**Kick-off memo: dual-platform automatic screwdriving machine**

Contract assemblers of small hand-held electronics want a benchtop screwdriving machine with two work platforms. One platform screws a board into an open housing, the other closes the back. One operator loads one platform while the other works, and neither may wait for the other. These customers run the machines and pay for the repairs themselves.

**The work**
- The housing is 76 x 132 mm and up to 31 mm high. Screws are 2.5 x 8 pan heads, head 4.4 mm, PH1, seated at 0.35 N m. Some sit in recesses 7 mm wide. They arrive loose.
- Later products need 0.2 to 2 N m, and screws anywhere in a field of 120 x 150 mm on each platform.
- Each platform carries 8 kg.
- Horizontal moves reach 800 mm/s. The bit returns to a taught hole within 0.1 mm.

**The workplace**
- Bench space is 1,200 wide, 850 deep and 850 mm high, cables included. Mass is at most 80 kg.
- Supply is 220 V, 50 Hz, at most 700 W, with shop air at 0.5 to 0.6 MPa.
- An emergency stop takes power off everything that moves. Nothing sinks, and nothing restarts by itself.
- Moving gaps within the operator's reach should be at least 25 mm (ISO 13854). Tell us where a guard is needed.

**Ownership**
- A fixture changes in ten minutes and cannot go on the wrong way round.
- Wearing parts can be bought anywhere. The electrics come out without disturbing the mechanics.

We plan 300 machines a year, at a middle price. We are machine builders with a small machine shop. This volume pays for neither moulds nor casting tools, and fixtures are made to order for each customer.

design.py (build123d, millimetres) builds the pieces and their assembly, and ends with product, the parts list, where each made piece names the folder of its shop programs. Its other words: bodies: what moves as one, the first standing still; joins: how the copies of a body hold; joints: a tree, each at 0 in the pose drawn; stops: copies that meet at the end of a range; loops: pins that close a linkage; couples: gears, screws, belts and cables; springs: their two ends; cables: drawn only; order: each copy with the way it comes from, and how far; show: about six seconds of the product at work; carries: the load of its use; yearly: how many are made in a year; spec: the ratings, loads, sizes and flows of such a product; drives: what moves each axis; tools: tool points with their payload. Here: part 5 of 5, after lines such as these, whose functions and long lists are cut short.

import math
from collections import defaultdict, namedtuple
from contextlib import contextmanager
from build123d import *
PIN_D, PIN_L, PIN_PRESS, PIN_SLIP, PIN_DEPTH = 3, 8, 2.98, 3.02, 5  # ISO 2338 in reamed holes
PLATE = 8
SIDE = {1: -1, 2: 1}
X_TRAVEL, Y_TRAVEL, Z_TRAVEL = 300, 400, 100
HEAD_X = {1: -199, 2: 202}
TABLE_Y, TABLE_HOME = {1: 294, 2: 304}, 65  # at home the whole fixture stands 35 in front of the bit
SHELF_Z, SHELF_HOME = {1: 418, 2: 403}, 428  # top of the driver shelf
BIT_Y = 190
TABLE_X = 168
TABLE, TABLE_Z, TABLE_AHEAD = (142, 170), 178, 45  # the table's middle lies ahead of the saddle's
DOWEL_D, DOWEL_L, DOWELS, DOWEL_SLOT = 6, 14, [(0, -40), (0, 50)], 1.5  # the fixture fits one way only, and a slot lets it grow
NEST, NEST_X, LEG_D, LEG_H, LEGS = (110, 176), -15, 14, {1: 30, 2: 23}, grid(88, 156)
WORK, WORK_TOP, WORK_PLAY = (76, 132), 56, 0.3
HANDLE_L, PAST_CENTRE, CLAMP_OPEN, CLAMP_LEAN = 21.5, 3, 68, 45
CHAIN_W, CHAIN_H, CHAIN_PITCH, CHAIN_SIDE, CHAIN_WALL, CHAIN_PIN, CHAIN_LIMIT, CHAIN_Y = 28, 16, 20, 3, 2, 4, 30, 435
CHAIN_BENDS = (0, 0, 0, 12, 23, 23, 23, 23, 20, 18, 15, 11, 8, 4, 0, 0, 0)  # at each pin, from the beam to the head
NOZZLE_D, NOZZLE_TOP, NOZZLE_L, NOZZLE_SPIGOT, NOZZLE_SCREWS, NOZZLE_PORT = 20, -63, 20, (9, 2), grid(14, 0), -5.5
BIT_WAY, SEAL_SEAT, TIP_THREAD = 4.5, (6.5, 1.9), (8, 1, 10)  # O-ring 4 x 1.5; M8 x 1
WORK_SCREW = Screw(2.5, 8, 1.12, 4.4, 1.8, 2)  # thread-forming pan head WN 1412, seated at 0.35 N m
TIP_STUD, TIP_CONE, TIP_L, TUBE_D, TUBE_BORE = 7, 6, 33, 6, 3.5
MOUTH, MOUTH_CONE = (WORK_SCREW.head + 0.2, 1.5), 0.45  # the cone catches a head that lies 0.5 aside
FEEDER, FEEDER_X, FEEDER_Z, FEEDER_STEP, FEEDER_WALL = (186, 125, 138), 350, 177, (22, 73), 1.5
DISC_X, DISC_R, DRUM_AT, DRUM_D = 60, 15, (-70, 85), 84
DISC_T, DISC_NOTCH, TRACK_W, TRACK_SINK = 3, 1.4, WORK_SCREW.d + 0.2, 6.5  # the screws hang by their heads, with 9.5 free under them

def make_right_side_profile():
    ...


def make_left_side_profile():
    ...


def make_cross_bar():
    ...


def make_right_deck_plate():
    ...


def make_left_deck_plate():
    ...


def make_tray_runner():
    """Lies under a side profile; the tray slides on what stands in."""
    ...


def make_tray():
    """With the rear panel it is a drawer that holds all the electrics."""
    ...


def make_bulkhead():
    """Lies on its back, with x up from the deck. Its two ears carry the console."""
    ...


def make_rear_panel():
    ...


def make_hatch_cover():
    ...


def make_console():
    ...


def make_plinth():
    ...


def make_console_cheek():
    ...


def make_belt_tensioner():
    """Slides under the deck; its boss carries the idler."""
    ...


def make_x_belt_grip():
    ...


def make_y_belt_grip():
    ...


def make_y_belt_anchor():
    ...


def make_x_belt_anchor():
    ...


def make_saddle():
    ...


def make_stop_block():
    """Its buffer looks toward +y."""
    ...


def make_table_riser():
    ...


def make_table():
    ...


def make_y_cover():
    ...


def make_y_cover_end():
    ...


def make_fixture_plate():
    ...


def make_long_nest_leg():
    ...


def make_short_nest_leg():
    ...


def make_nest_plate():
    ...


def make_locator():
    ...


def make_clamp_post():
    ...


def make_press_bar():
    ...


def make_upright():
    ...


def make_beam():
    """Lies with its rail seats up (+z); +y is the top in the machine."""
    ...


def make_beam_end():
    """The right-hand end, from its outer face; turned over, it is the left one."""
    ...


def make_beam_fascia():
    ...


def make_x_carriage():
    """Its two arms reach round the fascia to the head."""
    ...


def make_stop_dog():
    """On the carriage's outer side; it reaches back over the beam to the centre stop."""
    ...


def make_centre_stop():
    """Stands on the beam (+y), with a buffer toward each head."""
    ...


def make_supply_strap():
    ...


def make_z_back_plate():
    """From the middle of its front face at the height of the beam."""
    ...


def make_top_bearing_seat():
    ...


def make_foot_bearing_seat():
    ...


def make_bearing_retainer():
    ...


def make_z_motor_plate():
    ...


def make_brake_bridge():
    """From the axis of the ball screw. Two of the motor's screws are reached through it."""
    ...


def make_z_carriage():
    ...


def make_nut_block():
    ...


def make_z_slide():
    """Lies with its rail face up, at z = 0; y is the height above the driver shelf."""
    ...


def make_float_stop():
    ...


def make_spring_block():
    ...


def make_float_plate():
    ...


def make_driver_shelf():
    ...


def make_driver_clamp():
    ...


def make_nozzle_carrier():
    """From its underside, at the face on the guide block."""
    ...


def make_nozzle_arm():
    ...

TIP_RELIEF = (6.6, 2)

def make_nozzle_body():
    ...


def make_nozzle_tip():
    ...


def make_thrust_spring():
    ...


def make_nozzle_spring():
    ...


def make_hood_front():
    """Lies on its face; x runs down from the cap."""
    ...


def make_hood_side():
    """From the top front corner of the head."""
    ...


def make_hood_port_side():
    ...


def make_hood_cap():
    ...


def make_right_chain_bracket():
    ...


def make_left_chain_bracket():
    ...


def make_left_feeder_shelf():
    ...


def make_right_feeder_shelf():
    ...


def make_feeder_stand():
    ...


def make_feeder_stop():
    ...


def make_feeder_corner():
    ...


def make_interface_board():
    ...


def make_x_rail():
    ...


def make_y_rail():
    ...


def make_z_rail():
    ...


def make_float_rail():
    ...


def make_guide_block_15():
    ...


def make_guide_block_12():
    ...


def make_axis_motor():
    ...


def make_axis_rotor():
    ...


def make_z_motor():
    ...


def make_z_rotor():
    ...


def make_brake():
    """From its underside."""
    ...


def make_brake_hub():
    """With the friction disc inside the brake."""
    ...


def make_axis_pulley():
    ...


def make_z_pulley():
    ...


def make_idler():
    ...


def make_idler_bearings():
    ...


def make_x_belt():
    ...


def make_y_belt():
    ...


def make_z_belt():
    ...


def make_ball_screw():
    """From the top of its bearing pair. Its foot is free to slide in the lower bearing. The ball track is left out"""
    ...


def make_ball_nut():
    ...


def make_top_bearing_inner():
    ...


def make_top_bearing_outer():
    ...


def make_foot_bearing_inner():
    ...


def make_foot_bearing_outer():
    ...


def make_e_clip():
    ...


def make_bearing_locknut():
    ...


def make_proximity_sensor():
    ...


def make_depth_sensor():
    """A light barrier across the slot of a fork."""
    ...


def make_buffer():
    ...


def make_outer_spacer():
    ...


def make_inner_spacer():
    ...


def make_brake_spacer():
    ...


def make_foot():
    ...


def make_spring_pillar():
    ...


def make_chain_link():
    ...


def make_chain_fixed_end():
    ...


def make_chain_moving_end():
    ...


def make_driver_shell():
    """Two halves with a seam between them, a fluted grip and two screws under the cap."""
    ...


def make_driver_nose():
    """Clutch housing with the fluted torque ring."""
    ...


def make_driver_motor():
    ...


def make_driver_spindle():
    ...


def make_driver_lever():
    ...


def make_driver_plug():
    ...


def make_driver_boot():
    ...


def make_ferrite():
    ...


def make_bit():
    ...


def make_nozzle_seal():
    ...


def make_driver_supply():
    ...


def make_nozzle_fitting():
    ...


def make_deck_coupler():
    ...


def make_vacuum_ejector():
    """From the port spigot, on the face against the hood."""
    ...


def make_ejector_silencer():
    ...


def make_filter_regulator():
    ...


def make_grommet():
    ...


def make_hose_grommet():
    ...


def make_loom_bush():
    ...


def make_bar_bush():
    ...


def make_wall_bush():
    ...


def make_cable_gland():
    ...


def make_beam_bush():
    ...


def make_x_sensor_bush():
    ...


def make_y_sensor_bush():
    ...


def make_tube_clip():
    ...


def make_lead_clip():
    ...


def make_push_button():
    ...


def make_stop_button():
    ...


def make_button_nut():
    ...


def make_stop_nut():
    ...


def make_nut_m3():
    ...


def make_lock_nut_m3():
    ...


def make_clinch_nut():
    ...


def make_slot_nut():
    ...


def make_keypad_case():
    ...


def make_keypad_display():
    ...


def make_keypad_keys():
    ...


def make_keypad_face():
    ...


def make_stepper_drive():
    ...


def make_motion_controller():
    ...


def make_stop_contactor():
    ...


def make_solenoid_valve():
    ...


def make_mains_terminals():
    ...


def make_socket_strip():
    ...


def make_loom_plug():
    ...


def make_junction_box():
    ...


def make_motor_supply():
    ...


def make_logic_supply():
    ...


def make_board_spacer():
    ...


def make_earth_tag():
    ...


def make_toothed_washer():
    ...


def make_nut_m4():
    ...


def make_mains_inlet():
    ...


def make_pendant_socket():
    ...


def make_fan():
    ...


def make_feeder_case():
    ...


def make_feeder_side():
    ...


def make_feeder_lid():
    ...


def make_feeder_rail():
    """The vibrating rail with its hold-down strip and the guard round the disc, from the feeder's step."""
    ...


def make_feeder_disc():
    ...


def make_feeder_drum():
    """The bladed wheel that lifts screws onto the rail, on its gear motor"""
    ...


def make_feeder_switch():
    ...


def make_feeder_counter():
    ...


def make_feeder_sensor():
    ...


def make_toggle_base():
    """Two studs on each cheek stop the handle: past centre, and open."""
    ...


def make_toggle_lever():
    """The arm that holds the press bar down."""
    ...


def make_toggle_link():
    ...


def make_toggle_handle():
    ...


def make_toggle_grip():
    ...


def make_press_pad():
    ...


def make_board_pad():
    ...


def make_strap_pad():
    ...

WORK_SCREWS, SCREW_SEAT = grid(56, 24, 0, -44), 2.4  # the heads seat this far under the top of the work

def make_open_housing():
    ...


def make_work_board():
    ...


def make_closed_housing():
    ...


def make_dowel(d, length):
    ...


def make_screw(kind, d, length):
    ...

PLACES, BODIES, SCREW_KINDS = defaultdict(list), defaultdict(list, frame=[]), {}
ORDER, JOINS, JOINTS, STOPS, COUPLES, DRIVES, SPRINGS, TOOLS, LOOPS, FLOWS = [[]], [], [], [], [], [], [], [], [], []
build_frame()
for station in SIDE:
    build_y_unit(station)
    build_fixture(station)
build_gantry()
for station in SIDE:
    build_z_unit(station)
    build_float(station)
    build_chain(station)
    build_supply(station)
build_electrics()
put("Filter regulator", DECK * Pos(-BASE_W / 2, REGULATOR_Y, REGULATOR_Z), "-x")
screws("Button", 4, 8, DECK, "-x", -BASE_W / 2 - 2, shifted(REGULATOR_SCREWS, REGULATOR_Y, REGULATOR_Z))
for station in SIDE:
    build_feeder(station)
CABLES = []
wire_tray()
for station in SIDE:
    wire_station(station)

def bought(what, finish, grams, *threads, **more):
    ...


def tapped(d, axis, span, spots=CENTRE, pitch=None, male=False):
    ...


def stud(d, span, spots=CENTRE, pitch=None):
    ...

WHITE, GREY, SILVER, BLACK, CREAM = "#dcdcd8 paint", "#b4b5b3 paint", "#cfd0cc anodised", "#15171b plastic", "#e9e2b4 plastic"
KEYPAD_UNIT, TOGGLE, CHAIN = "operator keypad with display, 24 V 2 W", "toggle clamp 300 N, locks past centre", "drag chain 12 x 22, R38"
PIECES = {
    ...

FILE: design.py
    "Toggle grip": bought(TOGGLE, "#b5202e plastic", 2),
    "Press pad": bought("self-adhesive cellular rubber pad 92 x 20 x 3", "black rubber", 1, material="foam"),
    "Board pad": bought("self-adhesive cellular rubber pad 56 x 16 x 2", "black rubber", 0.3, material="foam"),
    "Strap pad": bought("double-sided adhesive cellular rubber pad 50 x 36 x 3", "black rubber", 1, material="foam"),
    "Open housing": bought("customer's housing, open", BLACK, 45, prop=True),
    "Work board": bought("customer's board", "#1d6b48 plastic", 16, prop=True),
    "Closed housing": bought("customer's housing, closed", "#2b2c30 plastic", 95, prop=True),
    "Dowel": {"bought": "ISO2338 6x14"},
    "Locating pin": {"bought": "ISO2338 3x8"},
    "Nut M3": {"bought": "ISO4032 M3"},
    "Lock nut M3": {"bought": "ISO10511 M3"},
    "Clinch nut": {"bought": "CLINCH M4"},
    "E clip": {"bought": "DIN6799 6"},
    "Nut M4": {"bought": "ISO4032 M4"},
    **{piece: {"bought": standard} for piece, standard in SCREW_KINDS.items()},
}
PIECES["Nozzle body"]["threads"] = tapped(TIP_THREAD[0], "z", (-NOZZLE_L, TIP_STUD + 1 - NOZZLE_L), pitch=TIP_THREAD[1])
PIECES["Nozzle tip"]["threads"] = stud(TIP_THREAD[0], (TIP_STUD, TIP_RELIEF[1]), pitch=TIP_THREAD[1])


# ================================================================ one cycle of work
def chain_roll(n, outward):
    """The bend moves one link toward the beam for two pitches of the head's travel; the links in its middle follow freely."""
    rolled = CHAIN_BENDS[2:] + (0, 0)
    return {f"chain {n} link {k}": round((after - bend) * outward / (4 * CHAIN_PITCH), 2)
            for k, (bend, after) in enumerate(zip(CHAIN_BENDS, rolled), 1) if bend < CHAIN_LIMIT / 2}


def both(**axes):
    """The same move at both stations: x from the middle, y of the table, z of the nozzle's mouth."""
    mouth = NOZZLE_TOP - NOZZLE_L - TIP_L
    moves = {"x": lambda n, x: (f"X{n}", SIDE[n] * x - HEAD_X[n]), "y": lambda n, y: (f"Y{n}", y - TABLE_Y[n]),
             "z": lambda n, z: (f"Z{n}", z - mouth - SHELF_Z[n]), "turn": lambda n, a: (f"spindle {n}", a),
             "give": lambda n, d: (f"nozzle float {n}", d), "thrust": lambda n, d: (f"driver float {n}", d), "clamp": lambda n, a: (f"clamp {n}", a)}
    pose = dict(moves[axis](n, value) for axis, value in axes.items() for n in SIDE)
    for n, s in SIDE.items():
        if "x" in axes:
            pose.update(chain_roll(n, s * pose[f"X{n}"]))
    return pose


HEAD_PROUD, OVERDRIVE = WORK_SCREW.head_h - MOUTH[1], 2
PICK_X, PICK_Z, SAFE_Z = FEEDER_X - DISC_X - DISC_R + DISC_NOTCH, FEEDER_Z + FEEDER_STEP[1] + DISC_T + HEAD_PROUD, 310
HOLE_X, HOLE_Y, HOLE_Z = TABLE_X - NEST_X - WORK_SCREWS[0][0], BIT_Y - WORK_SCREWS[0][1], TABLE_Z + 2 * PLATE + WORK_TOP - SCREW_SEAT + HEAD_PROUD
SHOW = [
    {"move": both(y=TABLE_HOME, x=PICK_X, z=SAFE_Z), "seconds": 0.9},
    {"move": both(clamp=CLAMP_OPEN), "seconds": 0.5},
    {"move": both(clamp=0), "seconds": 0.5},
    {"move": both(z=PICK_Z, turn=360, y=HOLE_Y), "seconds": 0.7},
    {"move": both(z=SAFE_Z - 20), "seconds": 0.3},
    {"move": both(x=HOLE_X), "seconds": 0.5},
    {"move": both(z=HOLE_Z + WORK_SCREW.length), "seconds": 0.3},
    {"move": both(z=HOLE_Z + WORK_SCREW.length - OVERDRIVE, give=OVERDRIVE, thrust=OVERDRIVE), "seconds": 0.1},
    {"move": both(z=HOLE_Z - OVERDRIVE, turn=360 * (1 + WORK_SCREW.length / WORK_SCREW.pitch)), "seconds": 0.8, "steady": True},
    {"move": both(z=SAFE_Z, give=0, thrust=0), "seconds": 0.4},
    {"move": both(y=TABLE_HOME + Y_TRAVEL - 40), "seconds": 0.8},
    {"move": dict.fromkeys(both(x=0, y=0, z=0), 0), "seconds": 0.8},
]


def placed(name, piece):
    return [place * piece for place in PLACES[name]]


if __name__ == "__main__":
    assembly = Compound(children=[
        *placed("Left side profile", make_left_side_profile()),  # Left side profile
        *placed("Right side profile", make_right_side_profile()),  # Right side profile
        *placed("Upright", make_upright()),  # Upright
        *placed("Beam", make_beam()),  # Beam
        *placed("Beam fascia", make_beam_fascia()),  # Beam fascia
        *placed("Y cover", make_y_cover()),  # Y cover
        *placed("Left deck plate", make_left_deck_plate()),  # Left deck plate
        *placed("Right deck plate", make_right_deck_plate()),  # Right deck plate
        *placed("Cross bar", make_cross_bar()),  # Cross bar
        *placed("Belt tensioner", make_belt_tensioner()),  # Belt tensioner

        *placed("X belt grip", make_x_belt_grip()),  # X belt grip
        *placed("Y belt grip", make_y_belt_grip()),  # Y belt grip
        *placed("Y belt anchor", make_y_belt_anchor()),  # Y belt anchor
        *placed("X belt anchor", make_x_belt_anchor()),  # X belt anchor
        *placed("Saddle", make_saddle()),  # Saddle
        *placed("Table riser", make_table_riser()),  # Table riser
        *placed("Table", make_table()),  # Table
        *placed("Press bar", make_press_bar()),  # Press bar
        *placed("Beam end", make_beam_end()),  # Beam end
        *placed("X carriage", make_x_carriage()),  # X carriage
        *placed("Z back plate", make_z_back_plate()),  # Z back plate
        *placed("Top bearing seat", make_top_bearing_seat()),  # Top bearing seat
        *placed("Foot bearing seat", make_foot_bearing_seat()),  # Foot bearing seat
        *placed("Z motor plate", make_z_motor_plate()),  # Z motor plate
        *placed("Brake bridge", make_brake_bridge()),  # Brake bridge
        *placed("Z carriage", make_z_carriage()),  # Z carriage
        *placed("Nut block", make_nut_block()),  # Nut block
        *placed("Z slide", make_z_slide()),  # Z slide
        *placed("Spring block", make_spring_block()),  # Spring block
        *placed("Float plate", make_float_plate()),  # Float plate
        *placed("Driver shelf", make_driver_shelf()),  # Driver shelf
        *placed("Nozzle carrier", make_nozzle_carrier()),  # Nozzle carrier
        *placed("Nozzle arm", make_nozzle_arm()),  # Nozzle arm
        *placed("Left feeder shelf", make_left_feeder_shelf()),  # Left feeder shelf
        *placed("Right feeder shelf", make_right_feeder_shelf()),  # Right feeder shelf
        *placed("Feeder stand", make_feeder_stand()),  # Feeder stand
        *placed("Feeder corner", make_feeder_corner()),  # Feeder corner
        *placed("Feeder stop", make_feeder_stop()),  # Feeder stop
        *placed("Stop block", make_stop_block()),  # Stop block
        *placed("Stop dog", make_stop_dog()),  # Stop dog
        *placed("Centre stop", make_centre_stop()),  # Centre stop
        *placed("Driver clamp", make_driver_clamp()),  # Driver clamp
        *placed("Long nest leg", make_long_nest_leg()),  # Long nest leg
        *placed("Short nest leg", make_short_nest_leg()),  # Short nest leg
        *placed("Tray", make_tray()),  # Tray
        *placed("Tray runner", make_tray_runner()),  # Tray runner
        *placed("Console", make_console()),  # Console
        *placed("Plinth", make_plinth()),  # Plinth
        *placed("Console cheek", make_console_cheek()),  # Console cheek
        *placed("Bulkhead", make_bulkhead()),  # Bulkhead
        *placed("Rear panel", make_rear_panel()),  # Rear panel
        *placed("Hatch cover", make_hatch_cover()),  # Hatch cover
        *placed("Hood front", make_hood_front()),  # Hood front
        *placed("Hood side", make_hood_side()),  # Hood side
        *placed("Hood port side", make_hood_port_side()),  # Hood port side
        *placed("Hood cap", make_hood_cap()),  # Hood cap
        *placed("Left chain bracket", make_left_chain_bracket()),  # Left chain bracket
        *placed("Right chain bracket", make_right_chain_bracket()),  # Right chain bracket
        *placed("Y cover end", make_y_cover_end()),  # Y cover end
        *placed("Supply strap", make_supply_strap()),  # Supply strap
        *placed("Bearing retainer", make_bearing_retainer()),  # Bearing retainer
        *placed("Float stop", make_float_stop()),  # Float stop
        *placed("Nozzle body", make_nozzle_body()),  # Nozzle body
        *placed("Nozzle tip", make_nozzle_tip()),  # Nozzle tip
        *placed("Thrust spring", make_thrust_spring()),  # Thrust spring
        *placed("Nozzle spring", make_nozzle_spring()),  # Nozzle spring
        *placed("Fixture plate", make_fixture_plate()),  # Fixture plate
        *placed("Nest plate", make_nest_plate()),  # Nest plate
        *placed("Locator", make_locator()),  # Locator
        *placed("Clamp post", make_clamp_post()),  # Clamp post
        *placed("Interface board", make_interface_board()),  # Interface board
        *placed("X rail", make_x_rail()),  # X rail
        *placed("Z rail", make_z_rail()),  # Z rail
        *placed("Guide block 15", make_guide_block_15()),  # Guide block 15
        *placed("Y rail", make_y_rail()),  # Y rail
        *placed("Float rail", make_float_rail()),  # Float rail
        *placed("Guide block 12", make_guide_block_12()),  # Guide block 12
        *placed("Axis motor", make_axis_motor()),  # Axis motor
        *placed("Axis rotor", make_axis_rotor()),  # Axis rotor
        *placed("Z motor", make_z_motor()),  # Z motor
        *placed("Z rotor", make_z_rotor()),  # Z rotor
        *placed("Brake", make_brake()),  # Brake
        *placed("Brake hub", make_brake_hub()),  # Brake hub
        *placed("Axis pulley", make_axis_pulley()),  # Axis pulley
        *placed("Z pulley", make_z_pulley()),  # Z pulley
        *placed("Idler", make_idler()),  # Idler
        *placed("Idler bearings", make_idler_bearings()),  # Idler bearings
        *placed("X belt", make_x_belt()),  # X belt
        *placed("Y belt", make_y_belt()),  # Y belt
        *placed("Z belt", make_z_belt()),  # Z belt
        *placed("Ball screw", make_ball_screw()),  # Ball screw
        *placed("Ball nut", make_ball_nut()),  # Ball nut
        *placed("Top bearing inner", make_top_bearing_inner()),  # Top bearing inner
        *placed("Top bearing outer", make_top_bearing_outer()),  # Top bearing outer
        *placed("Foot bearing inner", make_foot_bearing_inner()),  # Foot bearing inner
        *placed("Foot bearing outer", make_foot_bearing_outer()),  # Foot bearing outer
        *placed("Bearing locknut", make_bearing_locknut()),  # Bearing locknut
        *placed("Proximity sensor", make_proximity_sensor()),  # Proximity sensor
        *placed("Depth sensor", make_depth_sensor()),  # Depth sensor
        *placed("Buffer", make_buffer()),  # Buffer
        *placed("Outer spacer", make_outer_spacer()),  # Outer spacer
        *placed("Inner spacer", make_inner_spacer()),  # Inner spacer
        *placed("Brake spacer", make_brake_spacer()),  # Brake spacer
        *placed("Foot", make_foot()),  # Foot
        *placed("Spring pillar", make_spring_pillar()),  # Spring pillar
        *placed("Chain link", make_chain_link()),  # Chain link
        *placed("Chain fixed end", make_chain_fixed_end()),  # Chain fixed end
        *placed("Chain moving end", make_chain_moving_end()),  # Chain moving end
        *placed("Driver shell", make_driver_shell()),  # Driver shell
        *placed("Driver nose", make_driver_nose()),  # Driver nose
        *placed("Driver motor", make_driver_motor()),  # Driver motor
        *placed("Driver spindle", make_driver_spindle()),  # Driver spindle
        *placed("Driver lever", make_driver_lever()),  # Driver lever
        *placed("Driver plug", make_driver_plug()),  # Driver plug
        *placed("Driver boot", make_driver_boot()),  # Driver boot
        *placed("Ferrite", make_ferrite()),  # Ferrite
        *placed("Bit", make_bit()),  # Bit
        *placed("Nozzle seal", make_nozzle_seal()),  # Nozzle seal
        *placed("Driver supply", make_driver_supply()),  # Driver supply
        *placed("Nozzle fitting", make_nozzle_fitting()),  # Nozzle fitting
        *placed("Deck coupler", make_deck_coupler()),  # Deck coupler
        *placed("Vacuum ejector", make_vacuum_ejector()),  # Vacuum ejector
        *placed("Ejector silencer", make_ejector_silencer()),  # Ejector silencer
        *placed("Filter regulator", make_filter_regulator()),  # Filter regulator
        *placed("Grommet", make_grommet()),  # Grommet
        *placed("Hose grommet", make_hose_grommet()),  # Hose grommet
        *placed("Loom bush", make_loom_bush()),  # Loom bush
        *placed("Bar bush", make_bar_bush()),  # Bar bush
        *placed("Wall bush", make_wall_bush()),  # Wall bush
        *placed("Cable gland", make_cable_gland()),  # Cable gland
        *placed("Beam bush", make_beam_bush()),  # Beam bush
        *placed("X sensor bush", make_x_sensor_bush()),  # X sensor bush
        *placed("Y sensor bush", make_y_sensor_bush()),  # Y sensor bush
        *placed("Tube clip", make_tube_clip()),  # Tube clip
        *placed("Lead clip", make_lead_clip()),  # Lead clip
        *placed("Push button", make_push_button()),  # Push button
        *placed("Button nut", make_button_nut()),  # Button nut
        *placed("Stop button", make_stop_button()),  # Stop button
        *placed("Stop nut", make_stop_nut()),  # Stop nut
        *placed("Keypad case", make_keypad_case()),  # Keypad case
        *placed("Keypad keys", make_keypad_keys()),  # Keypad keys
        *placed("Keypad face", make_keypad_face()),  # Keypad face
        *placed("Keypad display", make_keypad_display()),  # Keypad display
        *placed("Stepper drive", make_stepper_drive()),  # Stepper drive
        *placed("Motion controller", make_motion_controller()),  # Motion controller
        *placed("Stop contactor", make_stop_contactor()),  # Stop contactor
        *placed("Solenoid valve", make_solenoid_valve()),  # Solenoid valve
        *placed("Mains terminals", make_mains_terminals()),  # Mains terminals
        *placed("Socket strip", make_socket_strip()),  # Socket strip
        *placed("Loom plug", make_loom_plug()),  # Loom plug
        *placed("Junction box", make_junction_box()),  # Junction box
        *placed("Motor supply", make_motor_supply()),  # Motor supply
        *placed("Logic supply", make_logic_supply()),  # Logic supply
        *placed("Feeder supply", make_logic_supply()),  # Feeder supply
        *placed("Board spacer", make_board_spacer()),  # Board spacer
        *placed("Earth tag", make_earth_tag()),  # Earth tag
        *placed("Toothed washer", make_toothed_washer()),  # Toothed washer
        *placed("Mains inlet", make_mains_inlet()),  # Mains inlet
        *placed("Pendant socket", make_pendant_socket()),  # Pendant socket
        *placed("Fan", make_fan()),  # Fan
        *placed("Slot nut", make_slot_nut()),  # Slot nut
        *placed("Feeder case", make_feeder_case()),  # Feeder case
        *placed("Feeder side", make_feeder_side()),  # Feeder side
        *placed("Feeder lid", make_feeder_lid()),  # Feeder lid
        *placed("Feeder rail", make_feeder_rail()),  # Feeder rail
        *placed("Feeder disc", make_feeder_disc()),  # Feeder disc
        *placed("Feeder drum", make_feeder_drum()),  # Feeder drum
        *placed("Feeder switch", make_feeder_switch()),  # Feeder switch
        *placed("Feeder counter", make_feeder_counter()),  # Feeder counter
        *placed("Feeder sensor", make_feeder_sensor()),  # Feeder sensor
        *placed("Toggle base", make_toggle_base()),  # Toggle base
        *placed("Toggle lever", make_toggle_lever()),  # Toggle lever
        *placed("Toggle handle", make_toggle_handle()),  # Toggle handle
        *placed("Toggle link", make_toggle_link()),  # Toggle link
        *placed("Toggle grip", make_toggle_grip()),  # Toggle grip
        *placed("Press pad", make_press_pad()),  # Press pad
        *placed("Board pad", make_board_pad()),  # Board pad
        *placed("Strap pad", make_strap_pad()),  # Strap pad
        *placed("Open housing", make_open_housing()),  # Open housing
        *placed("Work board", make_work_board()),  # Work board
        *placed("Closed housing", make_closed_housing()),  # Closed housing
        *placed("Dowel", make_dowel(DOWEL_D, DOWEL_L)),  # Dowel
        *placed("Locating pin", make_dowel(PIN_D, PIN_L)),  # Locating pin
        *placed("Nut M3", make_nut_m3()),  # Nut M3
        *placed("Lock nut M3", make_lock_nut_m3()),  # Lock nut M3
        *placed("Clinch nut", make_clinch_nut()),  # Clinch nut
        *placed("E clip", make_e_clip()),  # E clip
        *placed("Nut M4", make_nut_m4()),  # Nut M4
        *placed("Button screw M3x6", make_screw("Button", 3, 6)),  # Button screw M3x6
        *placed("Button screw M3x8", make_screw("Button", 3, 8)),  # Button screw M3x8
        *placed("Button screw M3x10", make_screw("Button", 3, 10)),  # Button screw M3x10
        *placed("Button screw M3x12", make_screw("Button", 3, 12)),  # Button screw M3x12
        *placed("Button screw M3x16", make_screw("Button", 3, 16)),  # Button screw M3x16
        *placed("Button screw M4x6", make_screw("Button", 4, 6)),  # Button screw M4x6
        *placed("Button screw M4x8", make_screw("Button", 4, 8)),  # Button screw M4x8
        *placed("Button screw M4x10", make_screw("Button", 4, 10)),  # Button screw M4x10
        *placed("Button screw M4x30", make_screw("Button", 4, 30)),  # Button screw M4x30
        *placed("Cap screw M3x8", make_screw("Cap", 3, 8)),  # Cap screw M3x8
        *placed("Cap screw M3x10", make_screw("Cap", 3, 10)),  # Cap screw M3x10
        *placed("Cap screw M3x12", make_screw("Cap", 3, 12)),  # Cap screw M3x12
        *placed("Cap screw M3x16", make_screw("Cap", 3, 16)),  # Cap screw M3x16
        *placed("Cap screw M3x20", make_screw("Cap", 3, 20)),  # Cap screw M3x20
        *placed("Cap screw M3x25", make_screw("Cap", 3, 25)),  # Cap screw M3x25
        *placed("Cap screw M4x12", make_screw("Cap", 4, 12)),  # Cap screw M4x12
        *placed("Cap screw M4x14", make_screw("Cap", 4, 14)),  # Cap screw M4x14
        *placed("Cap screw M4x16", make_screw("Cap", 4, 16)),  # Cap screw M4x16
        *placed("Cap screw M4x20", make_screw("Cap", 4, 20)),  # Cap screw M4x20
        *placed("Cap screw M4x25", make_screw("Cap", 4, 25)),  # Cap screw M4x25
        *placed("Cap screw M4x30", make_screw("Cap", 4, 30)),  # Cap screw M4x30
        *placed("Cap screw M4x50", make_screw("Cap", 4, 50)),  # Cap screw M4x50
        *placed("Cap screw M5x16", make_screw("Cap", 5, 16)),  # Cap screw M5x16
        *placed("Cap screw M5x25", make_screw("Cap", 5, 25)),  # Cap screw M5x25
        *placed("Cap screw M5x55", make_screw("Cap", 5, 55)),  # Cap screw M5x55
        *placed("Cap screw M6x16", make_screw("Cap", 6, 16)),  # Cap screw M6x16
        *placed("Cap screw M6x30", make_screw("Cap", 6, 30)),  # Cap screw M6x30
        *placed("Cap screw M6x70", make_screw("Cap", 6, 70)),  # Cap screw M6x70
        *placed("Set screw M3x4", make_screw("Set", 3, 4)),  # Set screw M3x4
        *placed("Sunk screw M3x10", make_screw("Sunk", 3, 10)),  # Sunk screw M3x10
        *placed("Sunk screw M4x16", make_screw("Sunk", 4, 16)),  # Sunk screw M4x16
        *placed("Sunk screw M4x20", make_screw("Sunk", 4, 20)),  # Sunk screw M4x20
        *placed("Sunk screw M5x16", make_screw("Sunk", 5, 16)),  # Sunk screw M5x16
    ])

product = {
    "name": "Dual-platform automatic screwdriving machine",
    "yearly": 300,
    "pieces": PIECES,
    "bodies": dict(BODIES),
    "joins": JOINS,
    "joints": JOINTS,
    "stops": STOPS,
    "loops": LOOPS,
    "couples": COUPLES,
    "springs": SPRINGS,
    "drives": DRIVES,
    "tools": TOOLS,
    # Supply rails
    #   220 V, 3.2 A   inlet with switch, 5 A fuse and filter -> mains terminals -> logic supply, and -> both stop contactors in series (9 A)
    #   220 V, 2.8 A   contactors -> switched ways of the mains terminals -> motor supply, feeder supply and both screwdriver supplies, each with its own soft start
    #   earth          inlet -> studs on tray and rear panel, and the earth bar -> all five supplies and a stud on each side profile; the joint faces of the frame are masked
    #   36 V, 9.7 A    motor supply -> six stepper drives (4.2 A each), each with its own return
    #   24 V, 3.1 A    logic supply -> interface board (3.15 A fuse) -> controller, keypad, sensors, fan
    #   24 V, 0.6 A    interface board -> a pole of each contactor -> brakes, valves and the controller's "ready" input
    #   15 V, 3.3 A    feeder supply -> both feeders (1.2 A each)
    #   32 V, 2.2 A    one supply on each upright -> its screwdriver (1.7 A)
    # Loads, at each station; each lead has its plug on the station's socket strip
    #   X motor 2.8 A            outer drive; plug "X"; cable up the upright into the beam
    #   Y motor 2.8 A            inner drive; plug "Y motor"
    #   Z motor 2 A              middle drive; plug "head"; four cores of the head cable, through the drag chain to the junction box
    #   Z brake 0.2 A            board output "brake"; two cores of the head cable
    #   Z home, depth, vacuum    controller inputs; five cores of the head cable, and a lead each from the junction box
    #   X and Y home sensors     controller inputs; plugs "X" and "Y home". The steppers have no encoders
    #   screwdriver              its own supply, on plug "mains"; lead over the head and through the drag chain. Start and torque signals: controller, plug "driver"
    #   feeder                   plug "feeder": two cores from the feeder supply, and its ready signal to a controller input
    #   vacuum valve 0.1 A       board output "valve"; its air line runs through the drag chain to the ejector
    # Once
    #   contactors 0.2 A, fan 0.1 A  board plugs "contactors" and "fan"; the fan's lead ends in a three-way housing, those of brakes and valves in two-way ones
    #   stop button                  plug "console", board plug "stop": each of its two contacts drops one contactor, which held itself; drives, feeders,
    #                                screwdrivers and valves go dead and the brakes fall in
    #   middle button                the reset: it alone draws the contactors in, through the stop button's contacts, and only if both mirror contacts had closed
    #   buttons, keypad, pendant     controller inputs
    "cables": CABLES,
    "order": ORDER[0],
    "show": SHOW,
    "carries": [{"on": [f"Fixture plate-{n}"], "newtons": 80} for n in SIDE],
    "spec": {"size": [920, 730, 700], "grams": 71000, "volts": 220, "watts": 700, "flows": FLOWS},
}
